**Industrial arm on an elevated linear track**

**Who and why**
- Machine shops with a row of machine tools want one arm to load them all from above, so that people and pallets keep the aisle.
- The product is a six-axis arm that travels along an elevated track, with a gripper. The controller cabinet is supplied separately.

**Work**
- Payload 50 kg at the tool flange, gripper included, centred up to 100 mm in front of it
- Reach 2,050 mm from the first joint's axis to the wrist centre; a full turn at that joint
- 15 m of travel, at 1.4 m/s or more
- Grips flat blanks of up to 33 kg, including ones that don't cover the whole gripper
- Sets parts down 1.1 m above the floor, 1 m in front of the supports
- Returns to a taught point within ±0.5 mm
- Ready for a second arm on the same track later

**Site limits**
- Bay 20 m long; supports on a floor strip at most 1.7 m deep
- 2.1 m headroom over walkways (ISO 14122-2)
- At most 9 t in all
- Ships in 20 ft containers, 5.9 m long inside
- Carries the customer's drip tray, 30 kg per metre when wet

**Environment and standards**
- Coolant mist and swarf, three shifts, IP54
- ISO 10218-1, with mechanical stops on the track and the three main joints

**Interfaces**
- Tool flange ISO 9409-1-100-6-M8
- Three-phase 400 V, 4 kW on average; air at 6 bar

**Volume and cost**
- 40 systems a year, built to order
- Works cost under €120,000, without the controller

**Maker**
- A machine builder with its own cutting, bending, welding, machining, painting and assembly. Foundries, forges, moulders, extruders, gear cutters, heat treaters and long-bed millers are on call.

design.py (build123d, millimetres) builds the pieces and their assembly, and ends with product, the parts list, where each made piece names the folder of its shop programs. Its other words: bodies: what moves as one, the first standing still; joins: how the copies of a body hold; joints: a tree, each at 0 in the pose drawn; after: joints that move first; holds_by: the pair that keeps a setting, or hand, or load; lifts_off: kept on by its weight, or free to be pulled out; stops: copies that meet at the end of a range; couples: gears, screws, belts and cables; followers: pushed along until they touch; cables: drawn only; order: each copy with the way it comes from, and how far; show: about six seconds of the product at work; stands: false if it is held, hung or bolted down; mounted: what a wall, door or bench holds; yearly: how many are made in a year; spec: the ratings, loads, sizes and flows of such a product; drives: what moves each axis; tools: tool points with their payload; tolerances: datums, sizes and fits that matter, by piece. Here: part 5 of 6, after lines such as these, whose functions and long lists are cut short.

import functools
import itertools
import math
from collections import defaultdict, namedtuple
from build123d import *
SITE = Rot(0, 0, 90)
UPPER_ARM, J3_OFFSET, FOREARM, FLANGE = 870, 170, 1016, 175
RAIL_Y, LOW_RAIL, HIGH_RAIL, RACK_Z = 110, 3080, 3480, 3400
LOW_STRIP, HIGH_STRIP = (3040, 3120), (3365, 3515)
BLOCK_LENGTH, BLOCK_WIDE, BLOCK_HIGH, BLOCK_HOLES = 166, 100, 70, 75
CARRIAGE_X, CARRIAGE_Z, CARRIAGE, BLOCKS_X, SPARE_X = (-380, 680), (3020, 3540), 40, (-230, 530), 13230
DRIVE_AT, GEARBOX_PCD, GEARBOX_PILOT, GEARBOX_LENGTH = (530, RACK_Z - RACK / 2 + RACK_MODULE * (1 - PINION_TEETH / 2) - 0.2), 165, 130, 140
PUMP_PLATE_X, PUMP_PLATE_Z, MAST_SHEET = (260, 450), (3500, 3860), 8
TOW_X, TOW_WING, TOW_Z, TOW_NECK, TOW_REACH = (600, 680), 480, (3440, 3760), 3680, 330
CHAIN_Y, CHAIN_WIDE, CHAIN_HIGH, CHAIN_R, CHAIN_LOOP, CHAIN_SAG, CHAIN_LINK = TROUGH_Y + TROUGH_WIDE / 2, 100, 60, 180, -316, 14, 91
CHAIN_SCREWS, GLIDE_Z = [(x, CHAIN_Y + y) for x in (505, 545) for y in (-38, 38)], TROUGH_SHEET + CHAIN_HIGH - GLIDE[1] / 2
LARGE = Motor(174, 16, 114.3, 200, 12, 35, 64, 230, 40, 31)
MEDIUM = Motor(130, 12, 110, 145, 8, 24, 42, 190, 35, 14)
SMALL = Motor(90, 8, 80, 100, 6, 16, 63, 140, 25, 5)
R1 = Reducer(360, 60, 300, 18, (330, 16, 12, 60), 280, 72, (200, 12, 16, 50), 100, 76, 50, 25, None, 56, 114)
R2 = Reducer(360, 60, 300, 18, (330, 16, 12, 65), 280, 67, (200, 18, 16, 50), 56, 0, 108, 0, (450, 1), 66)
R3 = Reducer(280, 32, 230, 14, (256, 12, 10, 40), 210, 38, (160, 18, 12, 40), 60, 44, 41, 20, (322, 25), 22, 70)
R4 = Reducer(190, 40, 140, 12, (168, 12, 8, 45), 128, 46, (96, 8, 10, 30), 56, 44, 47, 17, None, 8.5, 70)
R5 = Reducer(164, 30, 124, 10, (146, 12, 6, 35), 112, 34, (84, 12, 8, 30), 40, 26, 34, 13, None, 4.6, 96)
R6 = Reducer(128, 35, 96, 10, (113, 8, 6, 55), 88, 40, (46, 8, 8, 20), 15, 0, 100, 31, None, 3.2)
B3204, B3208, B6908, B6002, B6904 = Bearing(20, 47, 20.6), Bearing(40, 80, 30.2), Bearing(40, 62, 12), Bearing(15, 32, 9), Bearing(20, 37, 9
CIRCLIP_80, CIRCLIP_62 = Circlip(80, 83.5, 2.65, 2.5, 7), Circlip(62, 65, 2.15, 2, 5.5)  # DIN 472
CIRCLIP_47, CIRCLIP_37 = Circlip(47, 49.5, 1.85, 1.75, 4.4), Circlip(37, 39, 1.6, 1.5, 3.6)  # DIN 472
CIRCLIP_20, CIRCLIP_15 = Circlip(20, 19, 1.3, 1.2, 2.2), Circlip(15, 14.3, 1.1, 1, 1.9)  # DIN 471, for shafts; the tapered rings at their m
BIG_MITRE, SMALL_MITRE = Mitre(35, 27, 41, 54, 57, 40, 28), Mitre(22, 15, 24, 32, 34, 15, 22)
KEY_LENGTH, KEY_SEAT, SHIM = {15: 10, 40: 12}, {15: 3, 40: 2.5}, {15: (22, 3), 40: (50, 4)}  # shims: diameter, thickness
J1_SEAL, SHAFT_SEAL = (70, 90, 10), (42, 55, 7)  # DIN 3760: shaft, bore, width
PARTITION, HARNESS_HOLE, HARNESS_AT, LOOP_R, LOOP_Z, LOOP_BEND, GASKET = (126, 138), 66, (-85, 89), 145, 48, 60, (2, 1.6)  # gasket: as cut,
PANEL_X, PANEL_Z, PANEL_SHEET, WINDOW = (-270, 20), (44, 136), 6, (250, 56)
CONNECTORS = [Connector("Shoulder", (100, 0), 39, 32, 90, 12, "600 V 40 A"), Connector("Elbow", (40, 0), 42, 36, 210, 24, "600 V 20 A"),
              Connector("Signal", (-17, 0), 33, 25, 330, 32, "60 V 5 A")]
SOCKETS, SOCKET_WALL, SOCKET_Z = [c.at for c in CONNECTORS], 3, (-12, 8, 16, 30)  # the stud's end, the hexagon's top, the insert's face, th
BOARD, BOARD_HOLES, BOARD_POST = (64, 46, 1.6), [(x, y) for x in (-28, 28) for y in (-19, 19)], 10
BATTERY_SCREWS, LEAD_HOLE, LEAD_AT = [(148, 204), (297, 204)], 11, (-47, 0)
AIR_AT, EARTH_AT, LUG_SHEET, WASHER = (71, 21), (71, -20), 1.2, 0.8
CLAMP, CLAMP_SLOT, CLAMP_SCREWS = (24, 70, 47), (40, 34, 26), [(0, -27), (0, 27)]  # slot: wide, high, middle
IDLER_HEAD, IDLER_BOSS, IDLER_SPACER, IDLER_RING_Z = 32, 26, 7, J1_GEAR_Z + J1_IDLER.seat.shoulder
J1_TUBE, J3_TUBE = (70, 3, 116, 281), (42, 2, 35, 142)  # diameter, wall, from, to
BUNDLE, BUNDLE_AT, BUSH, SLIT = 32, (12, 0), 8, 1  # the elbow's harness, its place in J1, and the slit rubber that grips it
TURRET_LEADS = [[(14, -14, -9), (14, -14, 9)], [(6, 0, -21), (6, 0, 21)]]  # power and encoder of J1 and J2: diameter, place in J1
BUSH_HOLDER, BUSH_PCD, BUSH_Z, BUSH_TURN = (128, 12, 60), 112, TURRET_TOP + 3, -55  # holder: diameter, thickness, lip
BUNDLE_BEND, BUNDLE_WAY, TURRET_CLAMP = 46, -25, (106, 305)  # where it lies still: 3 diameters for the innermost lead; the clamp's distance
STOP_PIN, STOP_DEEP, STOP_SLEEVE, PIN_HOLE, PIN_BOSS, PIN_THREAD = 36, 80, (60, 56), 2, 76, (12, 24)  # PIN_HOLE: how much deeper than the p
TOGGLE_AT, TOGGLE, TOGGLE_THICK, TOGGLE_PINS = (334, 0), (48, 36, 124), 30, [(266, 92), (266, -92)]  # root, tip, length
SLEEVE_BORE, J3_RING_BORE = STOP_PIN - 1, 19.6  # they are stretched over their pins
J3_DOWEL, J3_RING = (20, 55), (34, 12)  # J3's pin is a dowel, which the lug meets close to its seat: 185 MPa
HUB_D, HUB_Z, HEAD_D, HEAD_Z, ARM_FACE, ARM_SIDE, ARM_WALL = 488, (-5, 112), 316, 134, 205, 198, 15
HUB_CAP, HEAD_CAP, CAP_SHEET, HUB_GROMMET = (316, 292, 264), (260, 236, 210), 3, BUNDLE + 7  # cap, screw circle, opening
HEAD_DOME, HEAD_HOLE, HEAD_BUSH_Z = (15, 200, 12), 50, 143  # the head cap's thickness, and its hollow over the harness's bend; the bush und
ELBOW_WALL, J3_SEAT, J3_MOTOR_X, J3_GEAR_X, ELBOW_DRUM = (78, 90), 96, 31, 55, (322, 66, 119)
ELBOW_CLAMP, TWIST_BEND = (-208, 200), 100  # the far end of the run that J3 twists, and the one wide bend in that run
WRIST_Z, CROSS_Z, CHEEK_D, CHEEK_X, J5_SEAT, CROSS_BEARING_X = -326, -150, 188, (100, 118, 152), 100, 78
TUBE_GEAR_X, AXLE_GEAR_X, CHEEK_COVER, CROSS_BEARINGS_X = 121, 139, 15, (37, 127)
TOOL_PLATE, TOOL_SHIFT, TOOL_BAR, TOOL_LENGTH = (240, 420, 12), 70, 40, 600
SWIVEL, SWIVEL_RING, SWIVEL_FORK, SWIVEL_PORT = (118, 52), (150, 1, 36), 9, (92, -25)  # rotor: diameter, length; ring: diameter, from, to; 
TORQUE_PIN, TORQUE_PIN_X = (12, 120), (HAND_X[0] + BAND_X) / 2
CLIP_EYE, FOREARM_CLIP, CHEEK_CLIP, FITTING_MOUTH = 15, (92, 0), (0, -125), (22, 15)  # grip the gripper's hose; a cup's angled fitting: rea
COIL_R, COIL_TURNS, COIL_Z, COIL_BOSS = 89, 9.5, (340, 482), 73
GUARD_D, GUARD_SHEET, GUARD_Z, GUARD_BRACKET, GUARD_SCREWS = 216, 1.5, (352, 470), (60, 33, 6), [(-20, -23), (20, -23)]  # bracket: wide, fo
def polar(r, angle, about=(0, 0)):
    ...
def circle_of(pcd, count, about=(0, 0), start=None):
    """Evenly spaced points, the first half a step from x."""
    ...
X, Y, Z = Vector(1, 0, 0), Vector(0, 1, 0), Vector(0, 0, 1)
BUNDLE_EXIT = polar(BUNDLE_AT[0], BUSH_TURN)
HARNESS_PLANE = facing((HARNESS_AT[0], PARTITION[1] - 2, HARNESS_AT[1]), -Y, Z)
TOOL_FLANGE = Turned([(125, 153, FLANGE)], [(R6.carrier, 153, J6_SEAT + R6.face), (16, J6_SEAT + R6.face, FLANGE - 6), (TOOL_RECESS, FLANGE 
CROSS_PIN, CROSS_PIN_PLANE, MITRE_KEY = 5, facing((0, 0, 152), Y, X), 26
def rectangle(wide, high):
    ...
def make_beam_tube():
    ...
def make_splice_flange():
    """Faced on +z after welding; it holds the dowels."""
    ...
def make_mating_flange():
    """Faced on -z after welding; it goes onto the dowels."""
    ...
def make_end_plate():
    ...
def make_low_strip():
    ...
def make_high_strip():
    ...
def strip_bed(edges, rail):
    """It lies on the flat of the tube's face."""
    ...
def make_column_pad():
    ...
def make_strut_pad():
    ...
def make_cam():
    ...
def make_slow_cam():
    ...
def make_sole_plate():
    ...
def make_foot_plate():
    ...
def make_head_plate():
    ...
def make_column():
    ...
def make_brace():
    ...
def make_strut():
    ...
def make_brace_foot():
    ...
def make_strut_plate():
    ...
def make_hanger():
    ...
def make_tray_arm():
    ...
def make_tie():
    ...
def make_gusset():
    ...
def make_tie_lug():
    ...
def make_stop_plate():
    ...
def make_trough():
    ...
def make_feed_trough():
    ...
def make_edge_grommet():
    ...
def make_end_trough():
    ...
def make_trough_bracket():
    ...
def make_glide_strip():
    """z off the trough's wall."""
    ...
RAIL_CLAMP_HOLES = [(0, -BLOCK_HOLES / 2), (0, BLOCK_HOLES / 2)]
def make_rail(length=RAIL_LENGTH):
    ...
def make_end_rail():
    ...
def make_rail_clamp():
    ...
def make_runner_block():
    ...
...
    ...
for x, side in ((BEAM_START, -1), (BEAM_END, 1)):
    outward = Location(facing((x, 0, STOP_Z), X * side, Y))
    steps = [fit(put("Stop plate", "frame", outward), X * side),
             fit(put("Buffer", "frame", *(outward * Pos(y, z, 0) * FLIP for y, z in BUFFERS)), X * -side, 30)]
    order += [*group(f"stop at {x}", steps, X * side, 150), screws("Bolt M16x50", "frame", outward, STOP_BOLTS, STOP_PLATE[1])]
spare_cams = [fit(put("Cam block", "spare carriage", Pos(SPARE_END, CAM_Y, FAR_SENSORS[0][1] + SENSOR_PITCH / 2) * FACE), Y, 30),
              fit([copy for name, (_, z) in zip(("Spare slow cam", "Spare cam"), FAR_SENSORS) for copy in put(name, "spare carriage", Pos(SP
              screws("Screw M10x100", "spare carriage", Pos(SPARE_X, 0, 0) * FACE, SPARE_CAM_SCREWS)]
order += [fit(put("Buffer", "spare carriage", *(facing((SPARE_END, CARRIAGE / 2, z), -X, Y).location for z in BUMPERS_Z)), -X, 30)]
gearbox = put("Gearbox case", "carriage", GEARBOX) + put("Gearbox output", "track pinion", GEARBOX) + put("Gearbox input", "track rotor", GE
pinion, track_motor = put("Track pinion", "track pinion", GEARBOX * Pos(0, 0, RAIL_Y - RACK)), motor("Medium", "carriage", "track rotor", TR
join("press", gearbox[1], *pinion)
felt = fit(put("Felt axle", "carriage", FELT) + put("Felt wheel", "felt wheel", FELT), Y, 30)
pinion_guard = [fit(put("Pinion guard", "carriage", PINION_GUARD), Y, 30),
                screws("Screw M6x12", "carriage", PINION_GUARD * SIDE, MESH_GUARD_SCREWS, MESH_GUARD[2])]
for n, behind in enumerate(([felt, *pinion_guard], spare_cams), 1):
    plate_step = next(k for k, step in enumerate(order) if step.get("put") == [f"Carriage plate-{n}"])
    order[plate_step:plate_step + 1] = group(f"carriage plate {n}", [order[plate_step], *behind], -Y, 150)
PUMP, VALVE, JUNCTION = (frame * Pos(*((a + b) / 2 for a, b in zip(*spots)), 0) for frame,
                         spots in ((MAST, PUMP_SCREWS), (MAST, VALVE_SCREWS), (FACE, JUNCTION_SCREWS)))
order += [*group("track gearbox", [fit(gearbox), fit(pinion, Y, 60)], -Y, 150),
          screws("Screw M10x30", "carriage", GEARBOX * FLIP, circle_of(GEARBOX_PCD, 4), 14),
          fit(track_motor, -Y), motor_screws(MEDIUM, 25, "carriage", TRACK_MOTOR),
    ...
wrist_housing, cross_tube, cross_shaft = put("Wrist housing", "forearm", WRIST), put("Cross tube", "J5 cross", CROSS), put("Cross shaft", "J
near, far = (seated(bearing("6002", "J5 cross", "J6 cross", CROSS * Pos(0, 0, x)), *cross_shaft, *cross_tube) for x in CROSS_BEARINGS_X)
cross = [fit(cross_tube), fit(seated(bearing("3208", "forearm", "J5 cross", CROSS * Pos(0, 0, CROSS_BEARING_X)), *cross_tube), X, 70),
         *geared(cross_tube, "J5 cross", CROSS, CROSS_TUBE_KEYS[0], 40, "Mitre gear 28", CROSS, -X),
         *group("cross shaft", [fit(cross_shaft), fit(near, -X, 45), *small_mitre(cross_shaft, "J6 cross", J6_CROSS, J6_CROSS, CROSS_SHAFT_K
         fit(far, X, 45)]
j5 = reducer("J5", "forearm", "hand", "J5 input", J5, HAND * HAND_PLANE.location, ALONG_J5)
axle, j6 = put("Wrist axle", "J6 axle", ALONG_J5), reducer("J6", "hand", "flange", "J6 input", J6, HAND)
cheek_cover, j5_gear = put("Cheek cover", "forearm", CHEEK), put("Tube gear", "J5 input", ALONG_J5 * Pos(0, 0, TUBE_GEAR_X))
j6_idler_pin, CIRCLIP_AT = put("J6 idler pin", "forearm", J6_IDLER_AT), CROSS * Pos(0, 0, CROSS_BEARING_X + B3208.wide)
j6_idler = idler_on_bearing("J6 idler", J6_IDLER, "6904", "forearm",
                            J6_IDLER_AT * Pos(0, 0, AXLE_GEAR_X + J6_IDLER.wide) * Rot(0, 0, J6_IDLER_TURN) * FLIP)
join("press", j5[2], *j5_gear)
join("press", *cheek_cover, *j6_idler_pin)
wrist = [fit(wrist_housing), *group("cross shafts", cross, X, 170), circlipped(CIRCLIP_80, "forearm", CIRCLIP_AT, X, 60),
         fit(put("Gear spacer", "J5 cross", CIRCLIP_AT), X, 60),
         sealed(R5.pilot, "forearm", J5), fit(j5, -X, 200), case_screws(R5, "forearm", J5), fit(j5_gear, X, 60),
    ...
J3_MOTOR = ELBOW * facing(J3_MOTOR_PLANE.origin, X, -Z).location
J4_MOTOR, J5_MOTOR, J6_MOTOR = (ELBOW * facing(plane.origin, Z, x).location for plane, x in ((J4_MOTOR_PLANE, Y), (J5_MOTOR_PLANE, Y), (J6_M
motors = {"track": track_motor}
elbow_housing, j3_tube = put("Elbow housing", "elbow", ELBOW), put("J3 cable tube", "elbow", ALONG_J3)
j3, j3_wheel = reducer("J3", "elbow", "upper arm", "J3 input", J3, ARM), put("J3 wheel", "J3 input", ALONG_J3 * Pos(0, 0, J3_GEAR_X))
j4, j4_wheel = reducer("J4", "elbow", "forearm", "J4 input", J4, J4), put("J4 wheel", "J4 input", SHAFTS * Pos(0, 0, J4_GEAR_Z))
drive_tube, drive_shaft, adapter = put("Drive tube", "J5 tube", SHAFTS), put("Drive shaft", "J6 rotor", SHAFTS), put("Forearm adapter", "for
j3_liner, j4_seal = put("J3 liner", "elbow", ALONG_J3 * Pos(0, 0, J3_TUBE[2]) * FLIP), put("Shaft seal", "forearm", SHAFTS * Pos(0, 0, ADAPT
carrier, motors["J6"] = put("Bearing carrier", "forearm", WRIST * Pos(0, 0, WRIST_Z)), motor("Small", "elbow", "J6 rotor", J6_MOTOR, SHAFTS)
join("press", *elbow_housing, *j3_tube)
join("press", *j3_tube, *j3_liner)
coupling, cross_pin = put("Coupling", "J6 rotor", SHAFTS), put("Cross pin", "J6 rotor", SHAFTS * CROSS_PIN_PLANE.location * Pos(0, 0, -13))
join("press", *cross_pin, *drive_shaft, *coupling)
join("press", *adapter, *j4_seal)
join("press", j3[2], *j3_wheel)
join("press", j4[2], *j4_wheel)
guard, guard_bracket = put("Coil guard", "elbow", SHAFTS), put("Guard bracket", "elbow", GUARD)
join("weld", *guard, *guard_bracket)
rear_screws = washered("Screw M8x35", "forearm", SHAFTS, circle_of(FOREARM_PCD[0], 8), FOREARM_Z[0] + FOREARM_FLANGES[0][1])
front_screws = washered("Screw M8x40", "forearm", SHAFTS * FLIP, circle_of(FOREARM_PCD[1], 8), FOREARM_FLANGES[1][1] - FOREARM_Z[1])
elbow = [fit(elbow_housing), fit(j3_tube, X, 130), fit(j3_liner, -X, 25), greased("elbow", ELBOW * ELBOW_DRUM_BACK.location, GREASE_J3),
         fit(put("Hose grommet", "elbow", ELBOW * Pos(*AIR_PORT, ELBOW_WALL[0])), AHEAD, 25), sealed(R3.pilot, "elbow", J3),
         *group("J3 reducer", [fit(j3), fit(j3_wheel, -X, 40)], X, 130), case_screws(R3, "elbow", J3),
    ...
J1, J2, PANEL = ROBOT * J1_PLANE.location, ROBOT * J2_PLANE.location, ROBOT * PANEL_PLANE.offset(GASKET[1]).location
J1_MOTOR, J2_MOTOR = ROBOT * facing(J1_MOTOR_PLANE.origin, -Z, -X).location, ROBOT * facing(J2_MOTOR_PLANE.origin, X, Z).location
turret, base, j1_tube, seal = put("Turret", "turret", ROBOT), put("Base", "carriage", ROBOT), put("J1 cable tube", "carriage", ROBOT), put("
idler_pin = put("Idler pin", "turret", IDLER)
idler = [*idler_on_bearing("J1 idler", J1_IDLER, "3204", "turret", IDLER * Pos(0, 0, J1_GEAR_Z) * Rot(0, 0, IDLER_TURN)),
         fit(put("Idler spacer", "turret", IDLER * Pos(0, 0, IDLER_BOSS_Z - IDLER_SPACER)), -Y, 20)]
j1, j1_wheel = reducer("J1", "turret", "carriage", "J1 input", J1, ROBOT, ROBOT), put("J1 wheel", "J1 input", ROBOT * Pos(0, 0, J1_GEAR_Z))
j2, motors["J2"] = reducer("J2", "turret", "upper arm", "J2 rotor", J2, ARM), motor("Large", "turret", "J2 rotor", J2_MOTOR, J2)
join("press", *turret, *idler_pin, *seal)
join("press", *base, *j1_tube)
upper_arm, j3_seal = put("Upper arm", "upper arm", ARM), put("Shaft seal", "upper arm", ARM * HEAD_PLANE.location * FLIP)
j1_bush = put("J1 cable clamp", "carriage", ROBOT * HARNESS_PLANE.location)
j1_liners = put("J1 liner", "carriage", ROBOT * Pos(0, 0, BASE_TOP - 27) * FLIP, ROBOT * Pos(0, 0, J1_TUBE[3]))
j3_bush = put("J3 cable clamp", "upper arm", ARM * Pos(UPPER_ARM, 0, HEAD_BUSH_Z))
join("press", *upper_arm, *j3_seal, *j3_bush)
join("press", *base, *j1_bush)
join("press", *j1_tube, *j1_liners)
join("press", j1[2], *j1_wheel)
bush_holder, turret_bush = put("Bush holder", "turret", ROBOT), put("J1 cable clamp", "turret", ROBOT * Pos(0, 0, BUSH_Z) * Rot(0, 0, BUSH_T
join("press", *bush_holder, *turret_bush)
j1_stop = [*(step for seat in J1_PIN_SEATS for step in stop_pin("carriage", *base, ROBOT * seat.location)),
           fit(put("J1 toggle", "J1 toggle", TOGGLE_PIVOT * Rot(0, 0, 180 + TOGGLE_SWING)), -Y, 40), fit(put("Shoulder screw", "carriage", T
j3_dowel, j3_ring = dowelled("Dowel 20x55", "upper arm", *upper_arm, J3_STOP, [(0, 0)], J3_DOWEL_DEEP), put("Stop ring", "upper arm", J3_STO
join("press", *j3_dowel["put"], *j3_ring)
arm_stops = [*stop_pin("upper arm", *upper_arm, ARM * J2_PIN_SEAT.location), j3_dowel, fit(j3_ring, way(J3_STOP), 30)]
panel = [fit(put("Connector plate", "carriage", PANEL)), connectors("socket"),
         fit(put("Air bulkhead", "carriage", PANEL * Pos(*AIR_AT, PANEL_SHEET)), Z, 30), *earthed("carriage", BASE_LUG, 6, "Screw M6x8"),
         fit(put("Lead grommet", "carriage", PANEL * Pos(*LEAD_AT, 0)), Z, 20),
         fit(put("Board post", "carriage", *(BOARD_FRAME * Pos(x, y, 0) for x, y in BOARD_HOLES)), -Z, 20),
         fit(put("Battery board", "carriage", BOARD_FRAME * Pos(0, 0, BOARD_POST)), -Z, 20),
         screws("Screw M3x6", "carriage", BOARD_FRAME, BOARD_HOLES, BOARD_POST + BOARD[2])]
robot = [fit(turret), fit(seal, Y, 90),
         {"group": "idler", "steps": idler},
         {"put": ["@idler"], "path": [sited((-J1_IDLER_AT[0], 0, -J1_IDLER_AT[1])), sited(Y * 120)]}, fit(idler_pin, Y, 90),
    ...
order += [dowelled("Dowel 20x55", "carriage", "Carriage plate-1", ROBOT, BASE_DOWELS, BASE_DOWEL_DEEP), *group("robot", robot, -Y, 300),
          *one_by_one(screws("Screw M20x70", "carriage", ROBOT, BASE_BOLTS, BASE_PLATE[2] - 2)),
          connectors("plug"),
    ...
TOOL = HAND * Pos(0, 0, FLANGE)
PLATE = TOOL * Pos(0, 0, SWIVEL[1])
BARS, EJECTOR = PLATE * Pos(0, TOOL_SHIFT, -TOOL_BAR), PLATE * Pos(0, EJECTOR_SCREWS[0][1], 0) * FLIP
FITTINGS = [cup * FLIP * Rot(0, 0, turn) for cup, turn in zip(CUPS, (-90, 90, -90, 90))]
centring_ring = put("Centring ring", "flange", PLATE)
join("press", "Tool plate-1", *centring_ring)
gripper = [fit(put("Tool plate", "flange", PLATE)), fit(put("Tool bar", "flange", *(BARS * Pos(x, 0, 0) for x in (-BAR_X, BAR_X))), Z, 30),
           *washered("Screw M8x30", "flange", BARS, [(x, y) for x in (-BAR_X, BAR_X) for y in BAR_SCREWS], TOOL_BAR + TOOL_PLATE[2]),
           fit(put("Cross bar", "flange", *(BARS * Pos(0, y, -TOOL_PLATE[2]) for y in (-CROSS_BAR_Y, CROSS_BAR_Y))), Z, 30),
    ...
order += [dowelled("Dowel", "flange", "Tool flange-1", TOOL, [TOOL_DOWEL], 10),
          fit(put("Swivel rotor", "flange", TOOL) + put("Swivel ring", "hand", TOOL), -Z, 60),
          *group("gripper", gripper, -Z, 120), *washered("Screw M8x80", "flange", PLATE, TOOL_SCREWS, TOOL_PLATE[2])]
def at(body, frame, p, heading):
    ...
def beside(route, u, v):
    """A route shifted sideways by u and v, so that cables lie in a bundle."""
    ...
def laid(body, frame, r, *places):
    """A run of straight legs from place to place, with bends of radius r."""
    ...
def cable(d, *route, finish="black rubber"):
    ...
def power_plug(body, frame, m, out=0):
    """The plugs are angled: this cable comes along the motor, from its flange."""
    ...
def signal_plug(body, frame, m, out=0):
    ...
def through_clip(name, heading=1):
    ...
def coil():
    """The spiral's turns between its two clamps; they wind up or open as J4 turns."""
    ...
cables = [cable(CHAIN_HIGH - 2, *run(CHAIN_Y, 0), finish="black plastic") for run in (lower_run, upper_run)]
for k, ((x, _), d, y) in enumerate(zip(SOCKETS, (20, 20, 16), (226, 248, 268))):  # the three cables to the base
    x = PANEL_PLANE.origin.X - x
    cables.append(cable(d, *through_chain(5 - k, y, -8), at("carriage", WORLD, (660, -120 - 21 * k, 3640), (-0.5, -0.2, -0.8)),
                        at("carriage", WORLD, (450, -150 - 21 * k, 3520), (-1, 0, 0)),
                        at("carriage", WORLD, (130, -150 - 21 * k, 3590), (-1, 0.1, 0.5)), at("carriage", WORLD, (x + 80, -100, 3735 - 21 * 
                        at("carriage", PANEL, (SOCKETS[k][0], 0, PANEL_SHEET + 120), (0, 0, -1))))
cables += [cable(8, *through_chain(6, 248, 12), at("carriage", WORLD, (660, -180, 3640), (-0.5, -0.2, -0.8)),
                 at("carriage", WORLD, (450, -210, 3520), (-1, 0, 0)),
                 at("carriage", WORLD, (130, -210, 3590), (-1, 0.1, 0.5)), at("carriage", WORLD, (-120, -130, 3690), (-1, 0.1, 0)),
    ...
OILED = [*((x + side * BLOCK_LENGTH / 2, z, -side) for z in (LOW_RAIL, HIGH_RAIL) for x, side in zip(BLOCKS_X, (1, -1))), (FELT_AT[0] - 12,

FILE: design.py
for k, (x, z, heading) in enumerate(OILED):  # oil to the runner blocks and the felt wheel
    drop = PUMP_PLATE_X[0] - 10 - 6 * k
    cables.append(cable(4, at("carriage", VALVE, (0, 18 * k - 36, 44), (0, 0, 1)), at("carriage", WORLD, (drop, -40, 3660 + 18 * k), (0, 1, -0.5)),
                        at("carriage", WORLD, (drop, CARRIAGE + 12, 3570), (0, 0, -1)),
                        at("carriage", WORLD, (drop, CARRIAGE + 12, z + 40), (0, 0, -1)), at("carriage", WORLD, (x, CARRIAGE + 12, z), (heading, 0, 0)),
                        finish="black plastic"))
for fitting, (side, far) in zip(FITTINGS, itertools.product((-1, 1), (True, False))):  # vacuum to the cups, outside the feed-through's sweep
    cables.append(cable(6, at("flange", EJECTOR, *(((24 * side, 30, 40), Y) if far else ((35 * side, -10, 42), X * side))),
                        *(at("flange", BARS, (116 * side, y - TOOL_SHIFT, -FITTING_MOUTH[1] + 6), (0, -1, 0)) for y in (60, -50) if far),
                        at("flange", fitting, (FITTING_MOUTH[0], 0, FITTING_MOUTH[1]), (-1, 0, 0)), finish="black plastic"))


# The leads are made for twisting, 360 degrees a metre each way. Each joint twists a run that is gripped at both ends, in line with the joint at one;
# the tight bends lie beyond the grips, where nothing flexes, and have 3 diameters of radius or more.
# J1: from the base's bush, in a loose loop in the cone and up the tube to the turret's bush: 1.1 m for 180 degrees each way.
# J3: from the bush in the arm's head, along the axis and round one bend of 9 diameters to the clamp in the elbow: 0.5 m for 153 degrees each way.
UP_J1 = [*(at("carriage", ROBOT * HARNESS_PLANE.location, (0, 0, z), (0, 0, 1)) for z in (-5, BUSH + 2)),
         *(at("carriage", ROBOT, (*polar(LOOP_R, a), LOOP_Z), (*polar(1, a + 90), 0)) for a in (180, 225, 270, 315)),
         *laid("carriage", ROBOT, LOOP_BEND, (LOOP_R, 0, LOOP_Z), (LOOP_R, LOOP_R, LOOP_Z), (0, 0, LOOP_Z), (0, 0, J1_TUBE[2]))]
BUSH_TOP, HEAD_BUSH_TOP = BUSH_Z + BUSH, HEAD_BUSH_Z + BUSH


def up_j1(socket, u, v):
    """From a socket's back, in an S to the base's bush, and on through J1."""
    start, run = at("carriage", PANEL, (*socket, -12), (0, 0, -1)), beside(UP_J1, u, v)
    a, b, ahead = Vector(*start[1]), Vector(*run[0][1]), Vector(*start[2])
    chord = (b - a).normalized()
    return [start, at("carriage", WORLD, (a + b) / 2, chord * 2 * chord.dot(ahead) - ahead), *run]


def off_turret(distance, z):
    return (*polar(distance, BUNDLE_WAY, BUNDLE_EXIT), z)


def from_clamp(offset, r, *places):
    """A lead's own way on from the elbow's clamp, in which it lies at offset, measured in the elbow's frame."""
    return laid("elbow", ELBOW, r, offset, (offset.X, places[0][1], offset.Z), *places)[1:]


SLOT_Z, ELBOW_SLOT_Z = TURRET_CLAMP[1] + CLAMP_SLOT[2], ELBOW_WALL[0] - CLAMP_SLOT[2]
TO_ELBOW = [*laid("turret", ROBOT, BUNDLE_BEND, off_turret(0, BUSH_Z - 10), off_turret(0, BUSH_TOP + BUNDLE_BEND), off_turret(58, BUSH_TOP + BUNDLE_BEND),
                  off_turret(81, SLOT_Z), off_turret(TURRET_CLAMP[0] + CLAMP[0], SLOT_Z)),
            at("turret", ROBOT, (280, -35, 370), (0.6, 0.4, 0.7)),
            at("turret", ROBOT, (325, 80, 495), (0, 0.65, 0.75)), at("upper arm", ARM, (0, 0, ARM_FACE + 40), (0, 0, -1)),
            at("upper arm", ARM, (0, 0, ARM_FACE - 15), (0, 0, -1)),
            at("upper arm", ARM, (90, 25, 120), (1, 0.3, 0)), at("upper arm", ARM, (300, 62, 120), (1, 0.05, 0.1)),
            at("upper arm", ARM, (560, 52, 157), (1, -0.1, 0.1)),
            *laid("upper arm", ARM, BUNDLE_BEND, (700, 16, 166), (UPPER_ARM - 110, 0, 166), (UPPER_ARM - 64, 0, HEAD_BUSH_TOP + BUNDLE_BEND),
                  (UPPER_ARM, 0, HEAD_BUSH_TOP + BUNDLE_BEND), (UPPER_ARM, 0, HEAD_BUSH_Z)),
            *laid("elbow", ELBOW, TWIST_BEND, (J3_TUBE[2], 0, 0), (ELBOW_CLAMP[0], 0, 0), (ELBOW_CLAMP[0], ELBOW_CLAMP[1] - 35, ELBOW_SLOT_Z),
                  (ELBOW_CLAMP[0], ELBOW_CLAMP[1] + CLAMP[0] / 2, ELBOW_SLOT_Z))]
# The corners of each lead's way, power then encoder, from the turret's bush to J1 and J2, and from the elbow's clamp to J3, J4, J5 and J6.
TURRET_WAYS = [[[(-64, 40, 340), (-96, 60, 316), (-285, 55, 316)],
                [(-42, 58, 340), (-78, 90, 311), (-238, 88, 311), (-236, 55, 450), (-236, 55, 565)]],
               [[(-50, 15, 315), (-78, 47, 302), (-190, 47, 302), (-250, 72, 304), (-328, 66, 306), (-328, 54, 400), (-328, 54, 550), (-285, 54, 550)],
                [(0, 60, 314), (-55, 108, 299), (-190, 106, 301), (-350, 80, 306), (-350, 54, 420), (-350, 54, 508), (-440, 54, 508), (-440, 54, 565)]]]
ELBOW_WAYS = [[[(-205, 258, -115), (-129, 73, -148)], [(-196, 250, -35), (-190, 185, -35), (-146, 160, -35)],
               [(-212, 262, -35), (-146, 262, -35)], [(-200, 270, -15), (0, 270, -35)]],
              [[(-225, 245, -80), (-176.5, 90, -90)], [(-218, 240, -60), (-180, 116, -77.5)], [(-200, 250, -77.5), (-165, 211.5, -77.5)],
               [(-190, 262, -70), (0, 250, -77.5)]]]
PLUG_TURNS = [(0, 0, 1), (0, -1, 0), (0, -1, 0), (0, -1, 0)]  # the elbow's power plugs are turned to where their leads come from


def local(frame, spot):
    return (frame.inverse() * Pos(*spot[1])).position


for k, plug in enumerate((power_plug, signal_plug)):
    for frame, (d, u, v), bends in zip((J1_MOTOR, J2_MOTOR), TURRET_LEADS[k], TURRET_WAYS[k]):
        x, y, _ = Vector(u, v).rotate(Axis.Z, BUSH_TURN)
        cables.append(cable(d, *up_j1(SOCKETS[2 * k], u, v),
                            *laid("turret", ROBOT, 3.2 * d, (x, y, BUSH_Z - 10), (x, y, bends[0][2]), *bends, local(ROBOT, plug("turret", frame, LARGE)))))
    for n, (frame, m) in enumerate(((J3_MOTOR, MEDIUM), (J4_MOTOR, SMALL), (J5_MOTOR, SMALL), (J6_MOTOR, SMALL))):
        d, (u, v) = 5 if k else 11 if m is MEDIUM else 9, polar(10.5 + 2 * k, 90 * n + 90 + 45 * k)
        end = local(ELBOW, plug("elbow", frame, m))
        if not k:
            end = local(ELBOW, at("elbow", frame, (0, m.square / 2 + 8, 30 - m.body), Z)) - Vector(*PLUG_TURNS[n]) * m.square * 0.11
        run = beside(TO_ELBOW, u, v)
        cables.append(cable(d, *up_j1(SOCKETS[1 + k], BUNDLE_AT[0] + u, BUNDLE_AT[1] + v), *run, *from_clamp(local(ELBOW, run[-1]), 3.2 * d, *ELBOW_WAYS[k][n], end)))
TO_GRIPPER = [*TO_ELBOW, *from_clamp(local(ELBOW, TO_ELBOW[-1]), 32, (*AIR_PORT, 125), (-GUARD_D / 2 + CLIP_EYE, J3_OFFSET + 75, COIL_Z[0]),
                                     (-GUARD_D / 2 + CLIP_EYE, J3_OFFSET, COIL_Z[0])),
              *coil(), through_clip("coil"), at("forearm", SHAFTS, (80, 45, 530), Z), at("forearm", SHAFTS, (82, 45, 605), Z),
              through_clip("forearm"), at("forearm", SHAFTS, (118, -62, 685), (0.5, -0.2, 0.85)),
              at("forearm", WRIST, (182, -20, -245), (0.15, 0.3, 1)), through_clip("cheek"),
              # At J5 it stands out in a bow beyond the cheek, and comes back 150 from the axis, which keeps it 20 off the cheek at both ends of the range.
              at("forearm", WRIST, (240, 0, -55), (1, 0, 0.3)), *(at("hand", TOOL, (x, 0, SWIVEL_PORT[1]), -X) for x in (215, SWIVEL_PORT[0]))]
FROM_SWIVEL = [at("flange", PLATE, (0, TOOL_FLANGE.outside[0][0] / 2, -8), Y), at("flange", EJECTOR, (0, 30, 30), -Y)]
for d, start, u in ((8, AIR_AT, -2), (5, SOCKETS[2], 4.5)):  # air, and five cores for the two valves and the vacuum switch
    cables += [cable(d, *up_j1(start, BUNDLE_AT[0] + u, BUNDLE_AT[1]), *beside(TO_GRIPPER, u, 0)), cable(d, *beside(FROM_SWIVEL, 0, u))]


# ================================================================ product
BLUE, YELLOW, BLACK = "#7d9bca paint", "#e6c80f paint", "black paint"
STEEL, IRON, ALLOY, WROUGHT, GEAR_STEEL = "mild steel S235", "ductile iron", "aluminium A356", "aluminium 6061-T6", "case-hardening steel 16MnCr5"
MADE = [(STEEL, BLUE, ["Sole plate", "Foot plate", "Head plate", "Column", "Brace", "Brace foot", "Strut", "Strut plate", "Beam tube", "End plate",
                       "Splice flange", "Mating flange", "Column pad", "Strut pad",
                       "Cam", "Slow cam", "Hanger", "Tray arm", "Gusset", "Tie", "Tie lug", "Trough bracket"]),
        (STEEL, "steel", ["Low strip", "High strip"]), ("steel DC01", BLUE, ["Trough", "Feed trough", "End trough"]), ("steel DC01", YELLOW, ["Coil guard", "Pinion guard"]),
        (STEEL, BLACK, ["Carriage plate", "Pump plate", "Cam block", "Spare cam", "Spare slow cam"]), ("HDPE", "black plastic", ["Glide strip"]),
        (STEEL, YELLOW, ["Stop plate", "Towing bracket", "J1 toggle", "Connector plate", "Hub cap", "Guard bracket"]), (IRON, YELLOW, ["Base", "Turret"]),
        (ALLOY, YELLOW, ["Motor cover", "Upper arm", "Elbow housing", "Elbow cover", "Forearm", "Wrist housing", "J6 housing"]),
        (WROUGHT, YELLOW, ["Gear lid", "Cheek cover", "Wrist cap", "Head cap", "Forearm adapter", "J6 holder"]), (WROUGHT, BLACK, ["Axle cap", "Bearing carrier", "Tool plate"]),
        (WROUGHT, "aluminium", ["Tool bar", "Cross bar"]), ("structural steel S355", "steel", ["J1 cable tube", "J3 cable tube"]),
        ("steel C45", "zinc steel", ["Motor cover post", "Elbow cover post"]), ("rubber EPDM", "black rubber", ["J1 cable clamp", "J3 cable clamp", "Panel gasket"]),
        (GEAR_STEEL, "steel", ["J1 pinion", "J1 idler", "J1 wheel", "J3 pinion", "J3 wheel", "Wrist pinion", "J4 wheel", "J5 wheel", "Tube gear", "Axle gear",
                               "J6 idler"]),
        ("alloy steel 42CrMo4", "blackened steel", ["Stop pin"]),
        ("alloy steel 42CrMo4", "steel", ["Idler pin", "J6 idler pin", "Drive tube", "Drive shaft", "Cross tube", "Cross shaft", "Wrist axle", "Coupling"]),
        ("steel C45", "blackened steel", ["Tool flange", "Centring ring", "Bush holder"]),
        ("FR4", "green", ["Battery board"])]
pieces = {name: {"folder": name.lower().replace(" ", "_"), "material": material, "finish": finish} for material, finish, names in MADE for name in names}
PITCH = {3: 0.5, 6: 1, 8: 1.25, 10: 1.5, 12: 1.75, 16: 2, 18: 1, 20: 2.5} | {d: 1.5 for c in CONNECTORS for d in (c.stud, c.coupling)}


def thread(d, points, z0, z1, male=False):
    return [{"male": male, "d": d, "pitch": PITCH[d], "from": [x, y, z0], "to": [x, y, z1]} for x, y in points]


def stud(d, z0, z1):
    return thread(d, [(0, 0)], z0, z1, True)


def buy(name, what, finish, grams, threads=None, material="steel"):
    pieces[name] = {"bought": what, "finish": finish, "material": material, "grams": grams, **({"threads": threads} if threads else {})}


for size, m, what in (("Large", LARGE, "4.7 kW 30 N m"), ("Medium", MEDIUM, "2.7 kW 12 N m"), ("Small", SMALL, "1 kW 4 N m")):
    for part, finish, share in (("motor", BLACK, 710), ("rotor", "steel", 270), ("encoder", "#b3261e plastic", 20)):
        buy(f"{size} {part}", f"AC servo motor 400 V {what}, to 4500 rpm, {m.square} flange, IP65, with 24 V spring brake and absolute encoder", finish,
            round(m.kg * share))
for axis, r, what in (("J1", R1, "50:1 hollow, 3600 N m"), ("J2", R2, "150:1, 3600 N m"), ("J3", R3, "58:1 hollow, 1450 N m"),
                      ("J4", R4, "27:1 hollow, 320 N m"), ("J5", R5, "27:1 hollow, 280 N m"), ("J6", R6, "51:1, 170 N m")):
    what = f"cycloidal reducer {what}, with main bearings and lip seal"
    buy(f"{axis} reducer case", what, "blackened steel", round(r.kg * 400))
    buy(f"{axis} reducer carrier", what, "steel", round(r.kg * 560), thread(r.out[2], circle_of(*r.out[:2]), r.face, r.face - 2 * r.out[2] - 4)
        + thread(8, [(0, 0)] * (r is R2), r.face, r.face - 12))
    buy(f"{axis} reducer input", what, "steel", round(r.kg * 40))
for size, grams in (("3204", 160), ("3208", 590), ("6908", 110), ("6904", 37), ("6002", 30)):
    for ring, share in (("outer", 0.65), ("inner", 0.35)):
        buy(f"Bearing {size} {ring}", f"{'double-row angular-contact' if size < '4' else 'deep-groove'} ball bearing {size}-2RS{', C3' * (size in ('3204', '6904'))}", "steel", round(grams * share))
for clip, grams in ((CIRCLIP_80, 22), (CIRCLIP_62, 11), (CIRCLIP_47, 6), (CIRCLIP_37, 3.7), (CIRCLIP_20, 1.3), (CIRCLIP_15, 0.7)):
    standard, seats = ("DIN 472", "bores") if clip.groove > clip.bore else ("DIN 471", "shafts")
    buy(f"Circlip {clip.bore}", f"circlip {standard} {clip.bore}x{clip.thick}, a spring clip for {seats}", "blackened steel", grams, material="spring steel")
    pieces[f"Circlip {clip.bore}"]["flexible"] = True
GEARBOX_NAME, RACK_NAME, GUIDE_NAME = "planetary gearbox 10:1, 142 flange, 450 N m", "helical rack and pinion, module 4, 24 teeth, hardened and ground", "profile rail guide size 55, ball type"
buy("Gearbox case", GEARBOX_NAME, BLACK, 9000, thread(8, circle_of(MEDIUM.pcd, 4), -GEARBOX_LENGTH, 18 - GEARBOX_LENGTH))
buy("Gearbox output", GEARBOX_NAME, "steel", 3400)
buy("Gearbox input", GEARBOX_NAME, "steel", 900)
buy("Rack", RACK_NAME, "blackened steel", 16500)
buy("End rack", RACK_NAME, "blackened steel", 8250)
buy("Track pinion", RACK_NAME, "blackened steel", 2000)
buy("Rail", GUIDE_NAME, "steel", 43400)
buy("End rail", GUIDE_NAME, "steel", 21700)
for row, grams in (("Low", 3600), ("High", 6700)):
    buy(f"{row} bed", "pourable epoxy resin for chocking machine beds", "dark grey plastic", grams, material="resin")
buy("Rail clamp", "hand-lever rail clamp for size 55, 2000 N", "nickel", 1900, thread(12, RAIL_CLAMP_HOLES, BLOCK_HIGH, BLOCK_HIGH - 19))
buy("Runner block", GUIDE_NAME, "steel", 4200, thread(12, rectangle(BLOCK_HOLES, BLOCK_HOLES), BLOCK_HIGH, BLOCK_HIGH - 19))
for g, module, grams in ((BIG_MITRE, 2.5, 380), (SMALL_MITRE, 2, 90)):
    hub = (g.back + g.end) / 2
    buy(f"Mitre gear {g.teeth}", f"spiral bevel gearbox set 1:1, module {module}, {g.teeth} teeth, hardened and lapped", "steel", grams,
        [{"male": False, "d": 6, "pitch": PITCH[6], "from": [0, g.hub / 2, hub], "to": [0, g.bore / 2, hub]}])
buy("Key 8 mm", "low parallel key 8x5x12", "steel", 3)
buy("Key 5 mm", "parallel key DIN 6885 5x5x10", "steel", 2)
buy("J1 seal", "radial lip seal DIN 3760 70x90x10", "black rubber", 45, material="rubber NBR")
buy("Shaft seal", "radial lip seal DIN 3760 42x55x7", "black rubber", 16, material="rubber NBR")
buy("Hose grommet", f"rubber grommet {AIR_HOLE}", "black rubber", 5, material="rubber EPDM")
buy("Hub grommet", f"split rubber grommet {HUB_GROMMET}", "black rubber", 12, material="rubber EPDM")
buy("Lead grommet", f"rubber grommet {LEAD_HOLE}", "black rubber", 2, material="rubber EPDM")
buy("Edge grommet", "rubber edge protector for 3 mm sheet", "black rubber", 20, material="rubber EPDM")
for name, tube in (("J1 liner", J1_TUBE), ("J3 liner", J3_TUBE)):
    buy(name, f"split snap bushing for a {tube[0] - 2 * tube[1]} mm hole", "black plastic", tube[0] // 10, material="PA6")
buy("Hose clip", "screw-in hose clamp M6, 14 mm eye with rubber lining", "zinc steel", 12, stud(6, 0, -8))
buy("Stop ring", "hard rubber buffer ring 34 x 20 x 12", "black rubber", 9, material="rubber NR")
buy("Stop sleeve", f"polyurethane buffer sleeve {STOP_SLEEVE[0]} x {SLEEVE_BORE} x {STOP_SLEEVE[1]}, 90 Shore A", "black rubber", 125, material="TPU")
buy("Shoulder screw", f"shoulder screw ISO 7379 20 x {TOGGLE_THICK}, M16", "blackened steel", 180, stud(16, 0, -22))
buy("Cable clamp", "split cable clamp 40 x 34 with rubber lining", "black plastic", 60, material="PP")
buy("Shim 15", "set of shim rings DIN 988 15x22, 3 thick", "steel", 5)
buy("Gear spacer", "ground spacer ring 40x47x12.8", "steel", 47)
buy("Idler spacer", f"ground spacer ring {B3204.bore}x{IDLER_BOSS}x{IDLER_SPACER}", "steel", 12)
buy("Shim 40", "set of shim rings DIN 988 40x50, 4 thick", "steel", 22)
buy("Hose fitting", "push-in swivel elbow M12 for 6 mm hose, with sealing ring and a flow valve that shuts off an open cup", "nickel", 20, stud(12, 0, -12), "brass")
buy("Grease nipple", "grease nipple DIN 71412 M8", "zinc steel", 6, stud(8, 0, -8))
buy("Grease plug", "screw plug M8 with sealing ring", "zinc steel", 5, stud(8, 0, -8))
buy("Air bulkhead", "push-in bulkhead fitting M12 for 8 mm hose", "nickel", 22, stud(12, 0, -12), "brass")
for size in (6, 8):
    buy(f"Earth lug M{size}", f"ring cable lug DIN 46234 M{size}, on a spot left bare of paint", "zinc steel", 4, material="copper")
    buy(f"Toothed washer M{size}", f"toothed lock washer DIN 6797 A {size}.4", "zinc steel", size ** 2 / 100)
buy("Buffer", "rubber cone buffer 84 x 70 with M12 stud", "black rubber", 380, stud(12, 0, -22), "rubber NR")
buy("Cable chain", "gliding energy chain 100 x 60, R180, 91 pitch", "black plastic", 2800, material="PA6-GF30")
buy("Chain end", "towed links and end bracket of an energy chain 100 x 60", "black plastic", 1800,
    thread(6, [(x, y - CHAIN_Y) for x, y in CHAIN_SCREWS], TOW_Z[1], TOW_Z[1] - 12), "PA6-GF30")
buy("Chain anchor", "fixed end bracket of an energy chain 100 x 60, with strain relief", "black plastic", 200, material="PA6-GF30")
buy("Feed box", "terminal box IP65 with connectors to the controller", "grey paint", 4500)
buy("Junction box", "junction box IP65, 24 V", "black plastic", 600, material="PC")
buy("Oil pump", "lubrication pump 24 V 20 W with 1 l reservoir", "#c9c9cf plastic", 2600, material="PC")
buy("Oil distributor", "progressive oil distributor, 5 outlets", "zinc steel", 700)
FELT_NAME = "felt lubrication pinion, module 4, on a hollow M12 axle"
buy("Felt axle", FELT_NAME, "steel", 160, stud(12, 0, -18))
buy("Felt wheel", FELT_NAME, "dark grey felt", 45, material="felt")
buy("Sensor", "inductive proximity switch M18 x 1, 8 mm, 24 V", "nickel", 90, stud(18, 0, -CARRIAGE), "brass")
for c in CONNECTORS:
    what = f"M{c.coupling}, {c.contacts} contacts, {c.rating}, key at {c.key} degrees"
    buy(f"{c.name} socket", f"circular panel connector {what}", "aluminium", 3 * c.coupling,
        stud(c.stud, 0, SOCKET_Z[0]) + stud(c.coupling, SOCKET_Z[3], SOCKET_Z[1] + 4), "aluminium")
    buy(f"{c.name} plug", f"circular cable plug with gland {what}", "aluminium", 7 * c.coupling, thread(c.coupling, [(0, 0)], SOCKET_Z[1] + 4, SOCKET_Z[3]), "aluminium")
buy("Battery box", "battery box with four 1.5 V D cells", "black plastic", 750, material="ABS")
buy("Ejector", "vacuum ejector, 0.85 bar, with 24 V suction and blow-off valves, check valve and vacuum switch", "aluminium", 450, material="aluminium")
SWIVEL_NAME = "rotary feed-through for ISO 9409-1-100, one air passage of 10 bar and six slip rings of 24 V 2 A, with slotted dowel holes"
buy("Swivel rotor", SWIVEL_NAME, "aluminium", 1550, material="aluminium")
buy("Swivel ring", SWIVEL_NAME, "blackened steel", 1000, material="aluminium")
buy("Suction cup", "bellows suction cup 120 for oily metal, ribbed against slipping, with M12 stud", "black rubber", 190, stud(12, 0, -20), "rubber NBR")
buy("Board post", f"hex spacer M3 x {BOARD_POST}, male and female", "zinc steel", 2, stud(3, 0, -5) + thread(3, [(0, 0)], BOARD_POST, 3))
STANDARDS = {"Screw": "ISO4762", "Bolt": "ISO4017", "Button screw": "ISO7380", "Cover screw": "ISO7380",
             "Sunk screw": "ISO10642", "Set screw": "ISO4026", "Nut": "ISO4032", "Washer": "ISO7089", "Dowel": "ISO2338"}

pieces |= {name: {"bought": f"{STANDARDS[kind]} {name.split()[-1]}", "finish": YELLOW if kind == "Cover screw" else "blackened steel"} for name in places
           if (kind := name.rpartition(" ")[0]) in STANDARDS}
pieces |= {name: {"bought": name, "finish": "black rubber", "material": "rubber NBR"} for name in places if name.startswith("O-ring")}
pieces |= {"Dowel": {"bought": "ISO2338 8x20"}, "Cross pin": {"bought": "ISO2338 5x26"}}


def hinge(name, on, frame, limits=None, moves=None):
    return {"name": name, "type": "hinge", "on": on, "moves": moves or name, "at": point(SITE * frame, 0, 0, 0), "axis": way(SITE * frame),
            **({"range": limits} if limits else {})}


def couple(follows, drive, ratio, a, b, unit=False):
    return {"follows": follows, "drive": drive, "ratio": ratio, "between": [a, b], **({"unit": True} if unit else {})}


def drive(axis, rated, peak, speed):
    return {"joint": axis, "by": [motors[axis][0], motors[axis][2]], "rated": rated, "peak": peak, "speed": speed, "brake": True}


def mitre(teeth, body, near):
    return min((c for c in bodies[body] if c.startswith(f"Mitre gear {teeth}")),
               key=lambda c: (places[f"Mitre gear {teeth}"][int(c.split("-")[1]) - 1].position - near.position).length)


def member(name, body):
    return next(copy for copy in bodies[body] if copy.startswith(name))


ALONG_J2 = ARM * FLIP


def placed(name, piece):
    return [SITE * spot * piece for spot in places[name]]


if __name__ == "__main__":
    assembly = Compound(children=[
        *placed("Sole plate", make_sole_plate()),  # Sole plate
        *placed("Column", make_column()),  # Column
        *placed("Foot plate", make_foot_plate()),  # Foot plate
        *placed("Head plate", make_head_plate()),  # Head plate
        *placed("Brace", make_brace()),  # Brace
        *placed("Brace foot", make_brace_foot()),  # Brace foot
        *placed("Strut", make_strut()),  # Strut
        *placed("Strut plate", make_strut_plate()),  # Strut plate
        *placed("Beam tube", make_beam_tube()),  # Beam tube
        *placed("End plate", make_end_plate()),  # End plate
        *placed("Splice flange", make_splice_flange()),  # Splice flange
        *placed("Mating flange", make_mating_flange()),  # Mating flange
        *placed("Low strip", make_low_strip()),  # Low strip
        *placed("High strip", make_high_strip()),  # High strip
        *placed("Low bed", strip_bed(LOW_STRIP, LOW_RAIL)),  # Low bed
        *placed("High bed", strip_bed(HIGH_STRIP, HIGH_RAIL)),  # High bed
        *placed("Cam", make_cam()),  # Cam
        *placed("Slow cam", make_slow_cam()),  # Slow cam
        *placed("Cam block", make_cam_block()),  # Cam block
        *placed("Spare cam", make_spare_cam()),  # Spare cam
        *placed("Spare slow cam", make_spare_slow_cam()),  # Spare slow cam
        *placed("Column pad", make_column_pad()),  # Column pad
        *placed("Strut pad", make_strut_pad()),  # Strut pad
        *placed("Hanger", make_hanger()),  # Hanger
        *placed("Tray arm", make_tray_arm()),  # Tray arm
        *placed("Gusset", make_gusset()),  # Gusset
        *placed("Tie", make_tie()),  # Tie
        *placed("Tie lug", make_tie_lug()),  # Tie lug
        *placed("End rail", make_end_rail()),  # End rail
        *placed("Rail", make_rail()),  # Rail
        *placed("Rack", make_rack()),  # Rack
        *placed("End rack", make_end_rack()),  # End rack
        *placed("Trough", make_trough()),  # Trough
        *placed("Feed trough", make_feed_trough()),  # Feed trough
        *placed("End trough", make_end_trough()),  # End trough
        *placed("Trough bracket", make_trough_bracket()),  # Trough bracket
        *placed("Glide strip", make_glide_strip()),  # Glide strip
        *placed("Edge grommet", make_edge_grommet()),  # Edge grommet
        *placed("Chain anchor", make_chain_anchor()),  # Chain anchor
        *placed("Feed box", make_feed_box()),  # Feed box
        *placed("Earth lug M8", earth_lug(8)),  # Earth lug M8
        *placed("Toothed washer M8", toothed_washer(8)),  # Toothed washer M8
        *placed("Runner block", make_runner_block()),  # Runner block
        *placed("Carriage plate", make_carriage_plate()),  # Carriage plate
        *placed("Rail clamp", make_rail_clamp()),  # Rail clamp
        *placed("Stop plate", make_stop_plate()),  # Stop plate
        *placed("Buffer", make_buffer()),  # Buffer
        *placed("Gearbox case", make_gearbox()),  # Gearbox case
        *placed("Gearbox output", make_gearbox_output()),  # Gearbox output
        *placed("Gearbox input", make_gearbox_input()),  # Gearbox input
        *placed("Track pinion", make_track_pinion()),  # Track pinion
        *placed("Medium motor", stator(MEDIUM)),  # Medium motor
        *placed("Medium encoder", encoder(MEDIUM)),  # Medium encoder
        *placed("Medium rotor", rotor(MEDIUM)),  # Medium rotor
        *placed("Felt axle", make_felt_axle()),  # Felt axle
        *placed("Felt wheel", make_felt_wheel()),  # Felt wheel
        *placed("Pinion guard", make_pinion_guard()),  # Pinion guard
        *placed("Sensor", make_sensor()),  # Sensor
        *placed("Cable chain", make_chain()),  # Cable chain
        *placed("Chain end", make_chain_end()),  # Chain end
        *placed("Pump plate", make_pump_plate()),  # Pump plate
        *placed("Towing bracket", make_towing_bracket()),  # Towing bracket
        *placed("Oil pump", make_pump()),  # Oil pump
        *placed("Oil distributor", make_distributor()),  # Oil distributor
        *placed("Junction box", make_junction_box()),  # Junction box
        *placed("Earth lug M6", earth_lug(6)),  # Earth lug M6
        *placed("Toothed washer M6", toothed_washer(6)),  # Toothed washer M6
        *placed("Wrist housing", make_wrist_housing()),  # Wrist housing
        *placed("Cross tube", make_cross_tube()),  # Cross tube
        *placed("Cross shaft", make_cross_shaft()),  # Cross shaft
        *placed("Bearing 6002 outer", outer_ring(B6002)),  # Bearing 6002 outer
        *placed("Bearing 6002 inner", inner_ring(B6002)),  # Bearing 6002 inner
        *placed("Bearing 6904 outer", outer_ring(B6904)),  # Bearing 6904 outer
        *placed("Bearing 6904 inner", inner_ring(B6904)),  # Bearing 6904 inner
        *placed("Bearing 3208 outer", outer_ring(B3208)),  # Bearing 3208 outer
        *placed("Bearing 3208 inner", inner_ring(B3208)),  # Bearing 3208 inner
        *placed("Key 8 mm", parallel_key(40)),  # Key 8 mm
        *placed("Mitre gear 28", mitre_gear(BIG_MITRE)),  # Mitre gear 28
        *placed("Shim 15", shim(15, *SHIM[15])),  # Shim 15
        *placed("Key 5 mm", parallel_key(15)),  # Key 5 mm
        *placed("Circlip 80", circlip(CIRCLIP_80)),  # Circlip 80
        *placed("Circlip 62", circlip(CIRCLIP_62)),  # Circlip 62
        *placed("Circlip 47", circlip(CIRCLIP_47)),  # Circlip 47
        *placed("Circlip 37", circlip(CIRCLIP_37)),  # Circlip 37
        *placed("Circlip 20", circlip(CIRCLIP_20)),  # Circlip 20
        *placed("Circlip 15", circlip(CIRCLIP_15)),  # Circlip 15
        *placed("Gear spacer", shim(40, 47, TUBE_GEAR_X - CROSS_BEARING_X - B3208.wide)),  # Gear spacer
        *placed("Mitre gear 22", mitre_gear(SMALL_MITRE)),  # Mitre gear 22
        *placed("J5 reducer case", reducer_case(R5)),  # J5 reducer case
        *placed("J5 reducer carrier", reducer_carrier(R5)),  # J5 reducer carrier
        *placed("J5 reducer input", reducer_input(R5)),  # J5 reducer input
        *placed("Wrist axle", make_wrist_axle()),  # Wrist axle
        *placed("J6 reducer case", reducer_case(R6)),  # J6 reducer case
        *placed("J6 reducer carrier", reducer_carrier(R6)),  # J6 reducer carrier
        *placed("J6 reducer input", reducer_input(R6)),  # J6 reducer input
        *placed("Axle cap", make_axle_cap()),  # Axle cap
        *placed("Cheek cover", make_cheek_cover()),  # Cheek cover
        *placed("Tube gear", make_tube_gear()),  # Tube gear
        *placed("O-ring 126x2", o_ring(126, 2)),  # O-ring 126x2
        *placed("O-ring 98x2", o_ring(98, 2)),  # O-ring 98x2
        *placed("J6 housing", make_j6_housing()),  # J6 housing
        *placed("Axle gear", make_axle_gear()),  # Axle gear
        *placed("J6 idler", make_j6_idler()),  # J6 idler
        *placed("J6 idler pin", make_j6_idler_pin()),  # J6 idler pin
        *placed("J6 holder", make_j6_holder()),  # J6 holder
        *placed("Hose clip", make_hose_clip()),  # Hose clip
        *placed("Wrist cap", make_wrist_cap()),  # Wrist cap
        *placed("Grease nipple", make_grease_nipple()),  # Grease nipple
        *placed("Grease plug", make_grease_plug()),  # Grease plug
        *placed("Tool flange", make_tool_flange()),  # Tool flange
        *placed("Elbow housing", make_elbow_housing()),  # Elbow housing
        *placed("J3 cable tube", make_j3_cable_tube()),  # J3 cable tube
        *placed("J3 reducer case", reducer_case(R3)),  # J3 reducer case
        *placed("J3 reducer carrier", reducer_carrier(R3)),  # J3 reducer carrier
        *placed("J3 reducer input", reducer_input(R3)),  # J3 reducer input
        *placed("J3 wheel", make_j3_wheel()),  # J3 wheel
        *placed("J4 reducer case", reducer_case(R4)),  # J4 reducer case
        *placed("J4 reducer carrier", reducer_carrier(R4)),  # J4 reducer carrier
        *placed("J4 reducer input", reducer_input(R4)),  # J4 reducer input
        *placed("J4 wheel", make_j4_wheel()),  # J4 wheel
        *placed("Drive tube", make_drive_tube()),  # Drive tube
        *placed("Drive shaft", make_drive_shaft()),  # Drive shaft
        *placed("Forearm adapter", make_forearm_adapter()),  # Forearm adapter
        *placed("J3 cable clamp", make_j3_cable_clamp()),  # J3 cable clamp
        *placed("Shaft seal", lip_seal(*SHAFT_SEAL)),  # Shaft seal
        *placed("Bearing carrier", make_bearing_carrier()),  # Bearing carrier
        *placed("Small motor", stator(SMALL)),  # Small motor
        *placed("Small encoder", encoder(SMALL)),  # Small encoder
        *placed("Small rotor", rotor(SMALL)),  # Small rotor
        *placed("Coupling", make_coupling()),  # Coupling
        *placed("Cross pin", dowel_pin(CROSS_PIN, 26)),  # Cross pin
        *placed("Hose grommet", grommet(AIR_HOLE, ELBOW_WALL[1] - ELBOW_WALL[0])),  # Hose grommet
        *placed("O-ring 232x2", o_ring(232, 2)),  # O-ring 232x2
        *placed("J3 pinion", make_j3_pinion()),  # J3 pinion
        *placed("O-ring 112x2", o_ring(112, 2)),  # O-ring 112x2
        *placed("O-ring 82x2", o_ring(82, 2)),  # O-ring 82x2
        *placed("Wrist pinion", make_wrist_pinion()),  # Wrist pinion
        *placed("J5 wheel", make_j5_wheel()),  # J5 wheel
        *placed("Shim 40", shim(40, *SHIM[40])),  # Shim 40
        *placed("Bearing 6908 outer", outer_ring(B6908)),  # Bearing 6908 outer
        *placed("Bearing 6908 inner", inner_ring(B6908)),  # Bearing 6908 inner
        *placed("Gear lid", make_gear_lid()),  # Gear lid
        *placed("O-ring 142x2", o_ring(142, 2)),  # O-ring 142x2
        *placed("O-ring 72x2", o_ring(72, 2)),  # O-ring 72x2
        *placed("Coil guard", make_coil_guard()),  # Coil guard
        *placed("Guard bracket", make_guard_bracket()),  # Guard bracket
        *placed("Forearm", make_forearm()),  # Forearm
        *placed("Elbow cover post", make_elbow_cover_post()),  # Elbow cover post
        *placed("Turret", make_turret()),  # Turret
        *placed("Base", make_base()),  # Base
        *placed("J1 cable tube", make_j1_cable_tube()),  # J1 cable tube
        *placed("J1 seal", lip_seal(*J1_SEAL)),  # J1 seal
        *placed("J1 idler", make_j1_idler()),  # J1 idler
        *placed("Idler pin", make_idler_pin()),  # Idler pin
        *placed("Idler spacer", shim(B3204.bore, IDLER_BOSS, IDLER_SPACER)),  # Idler spacer
        *placed("J1 reducer case", reducer_case(R1)),  # J1 reducer case
        *placed("J1 reducer carrier", reducer_carrier(R1)),  # J1 reducer carrier
        *placed("J1 reducer input", reducer_input(R1)),  # J1 reducer input
        *placed("J1 wheel", make_j1_wheel()),  # J1 wheel
        *placed("J2 reducer case", reducer_case(R2)),  # J2 reducer case
        *placed("J2 reducer carrier", reducer_carrier(R2)),  # J2 reducer carrier
        *placed("J2 reducer input", reducer_input(R2, LARGE)),  # J2 reducer input
        *placed("Large motor", stator(LARGE)),  # Large motor
        *placed("Large encoder", encoder(LARGE)),  # Large encoder
        *placed("Large rotor", rotor(LARGE)),  # Large rotor
        *placed("Upper arm", make_upper_arm()),  # Upper arm
        *placed("J1 cable clamp", make_j1_cable_clamp()),  # J1 cable clamp
        *placed("J1 liner", liner(J1_TUBE)),  # J1 liner
        *placed("J3 liner", liner(J3_TUBE)),  # J3 liner
        *placed("J1 toggle", make_j1_toggle()),  # J1 toggle
        *placed("Shoulder screw", make_shoulder_screw()),  # Shoulder screw
        *placed("Stop pin", make_stop_pin()),  # Stop pin
        *placed("Stop sleeve", stop_ring(SLEEVE_BORE, *STOP_SLEEVE)),  # Stop sleeve
        *placed("Stop ring", stop_ring(J3_RING_BORE, *J3_RING)),  # Stop ring
        *placed("Panel gasket", make_panel_gasket()),  # Panel gasket
        *placed("Connector plate", make_connector_plate()),  # Connector plate
        *placed("Shoulder socket", panel_socket(CONNECTORS[0])),  # Shoulder socket
        *placed("Elbow socket", panel_socket(CONNECTORS[1])),  # Elbow socket
        *placed("Signal socket", panel_socket(CONNECTORS[2])),  # Signal socket
        *placed("Air bulkhead", make_air_bulkhead()),  # Air bulkhead
        *placed("Lead grommet", grommet(LEAD_HOLE, PANEL_SHEET)),  # Lead grommet
        *placed("Board post", hex_post(3, 5.5, BOARD_POST, 5)),  # Board post
        *placed("Battery board", make_battery_board()),  # Battery board
        *placed("Bearing 3204 outer", outer_ring(B3204)),  # Bearing 3204 outer
        *placed("Bearing 3204 inner", inner_ring(B3204)),  # Bearing 3204 inner
        *placed("O-ring 302x2", o_ring(302, 2)),  # O-ring 302x2
        *placed("O-ring 116x2", o_ring(116, 2)),  # O-ring 116x2
        *placed("J1 pinion", make_j1_pinion()),  # J1 pinion
        *placed("Bush holder", make_bush_holder()),  # Bush holder
        *placed("Cable clamp", make_cable_clamp()),  # Cable clamp
        *placed("Battery box", make_battery_box()),  # Battery box
        *placed("Shoulder plug", cable_plug(CONNECTORS[0])),  # Shoulder plug
        *placed("Elbow plug", cable_plug(CONNECTORS[1])),  # Elbow plug
        *placed("Signal plug", cable_plug(CONNECTORS[2])),  # Signal plug
        *placed("Motor cover post", make_motor_cover_post()),  # Motor cover post
        *placed("Motor cover", make_motor_cover()),  # Motor cover
        *placed("Elbow cover", make_elbow_cover()),  # Elbow cover
        *placed("Hub cap", make_hub_cap()),  # Hub cap
        *placed("Head cap", make_head_cap()),  # Head cap
        *placed("Hub grommet", grommet(HUB_GROMMET, CAP_SHEET)),  # Hub grommet
        *placed("Dowel", dowel_pin(8, 20)),  # Dowel
        *placed("Dowel 5x16", dowel_pin(5, 16)),  # Dowel 5x16
        *placed("Dowel 8x55", dowel_pin(8, 55)),  # Dowel 8x55

        *placed("Dowel 12x120", dowel_pin(*TORQUE_PIN)),  # Dowel 12x120
        *placed("Dowel 16x40", dowel_pin(16, 40)),  # Dowel 16x40
        *placed("Dowel 20x55", dowel_pin(20, 55)),  # Dowel 20x55
        *placed("Swivel rotor", make_swivel_rotor()),  # Swivel rotor
        *placed("Swivel ring", make_swivel_ring()),  # Swivel ring
        *placed("Tool plate", make_tool_plate()),  # Tool plate
        *placed("Centring ring", make_centring_ring()),  # Centring ring
        *placed("Cross bar", make_cross_bar()),  # Cross bar
        *placed("Tool bar", make_tool_bar()),  # Tool bar
        *placed("Suction cup", make_suction_cup()),  # Suction cup
        *placed("Hose fitting", make_hose_fitting()),  # Hose fitting
        *placed("Ejector", make_ejector()),  # Ejector
        *placed("Bolt M16x35", hex_bolt(16, 35)),  # Bolt M16x35
        *placed("Bolt M16x50", hex_bolt(16, 50)),  # Bolt M16x50
        *placed("Bolt M16x60", hex_bolt(16, 60)),  # Bolt M16x60
        *placed("Bolt M20x45", hex_bolt(20, 45)),  # Bolt M20x45
        *placed("Bolt M20x55", hex_bolt(20, 55)),  # Bolt M20x55
        *placed("Button screw M6x8", button_screw(6, 8)),  # Button screw M6x8
        *placed("Button screw M6x12", button_screw(6, 12)),  # Button screw M6x12
        *placed("Button screw M6x16", button_screw(6, 16)),  # Button screw M6x16
        *placed("Button screw M6x25", button_screw(6, 25)),  # Button screw M6x25
        *placed("Button screw M8x16", button_screw(8, 16)),  # Button screw M8x16
        *placed("Button screw M8x20", button_screw(8, 20)),  # Button screw M8x20
        *placed("Cover screw M8x20", button_screw(8, 20)),  # Cover screw M8x20
        *placed("Cover screw M8x35", button_screw(8, 35)),  # Cover screw M8x35
        *placed("Nut M16", make_nut()),  # Nut M16
        *placed("Washer M6", washer(6)),  # Washer M6
        *placed("Washer M8", washer(8)),  # Washer M8
        *placed("Washer M10", washer(10)),  # Washer M10
        *placed("Washer M12", washer(12)),  # Washer M12
        *placed("Washer M16", washer(16)),  # Washer M16
        *placed("Screw M3x6", cap_screw(3, 6)),  # Screw M3x6
        *placed("Screw M6x8", cap_screw(6, 8)),  # Screw M6x8
        *placed("Screw M6x12", cap_screw(6, 12)),  # Screw M6x12
        *placed("Screw M6x16", cap_screw(6, 16)),  # Screw M6x16
        *placed("Screw M6x20", cap_screw(6, 20)),  # Screw M6x20
        *placed("Screw M6x25", cap_screw(6, 25)),  # Screw M6x25
        *placed("Screw M6x30", cap_screw(6, 30)),  # Screw M6x30
        *placed("Screw M6x35", cap_screw(6, 35)),  # Screw M6x35
        *placed("Screw M6x55", cap_screw(6, 55)),  # Screw M6x55
        *placed("Screw M8x20", cap_screw(8, 20)),  # Screw M8x20
        *placed("Screw M8x25", cap_screw(8, 25)),  # Screw M8x25
        *placed("Screw M8x30", cap_screw(8, 30)),  # Screw M8x30
        *placed("Screw M8x35", cap_screw(8, 35)),  # Screw M8x35
        *placed("Screw M8x40", cap_screw(8, 40)),  # Screw M8x40
        *placed("Screw M8x45", cap_screw(8, 45)),  # Screw M8x45
        *placed("Screw M8x65", cap_screw(8, 65)),  # Screw M8x65
        *placed("Screw M8x80", cap_screw(8, 80)),  # Screw M8x80
        *placed("Screw M10x25", cap_screw(10, 25)),  # Screw M10x25
        *placed("Screw M10x30", cap_screw(10, 30)),  # Screw M10x30
        *placed("Screw M10x40", cap_screw(10, 40)),  # Screw M10x40
        *placed("Screw M10x100", cap_screw(10, 100)),  # Screw M10x100
        *placed("Screw M12x35", cap_screw(12, 35)),  # Screw M12x35
        *placed("Screw M12x40", cap_screw(12, 40)),  # Screw M12x40
        *placed("Screw M12x60", cap_screw(12, 60)),  # Screw M12x60
        *placed("Screw M12x65", cap_screw(12, 65)),  # Screw M12x65
        *placed("Screw M14x40", cap_screw(14, 40)),  # Screw M14x40
        *placed("Screw M16x50", cap_screw(16, 50)),  # Screw M16x50
        *placed("Screw M20x70", cap_screw(20, 70)),  # Screw M20x70
        *placed("Sunk screw M10x40", sunk_screw(10, 40)),  # Sunk screw M10x40
        *placed("Set screw M6x6", set_screw(6, 6)),  # Set screw M6x6
        *placed("Set screw M6x8", set_screw(6, 8)),  # Set screw M6x8
        *placed("Set screw M10x25", set_screw(10, 25)),  # Set screw M10x25
    ])

product = {
    "name": "Six-axis arm on an elevated track", "yearly": 40, "pieces": pieces, "bodies": dict(bodies), "joins": joins, "order": order,
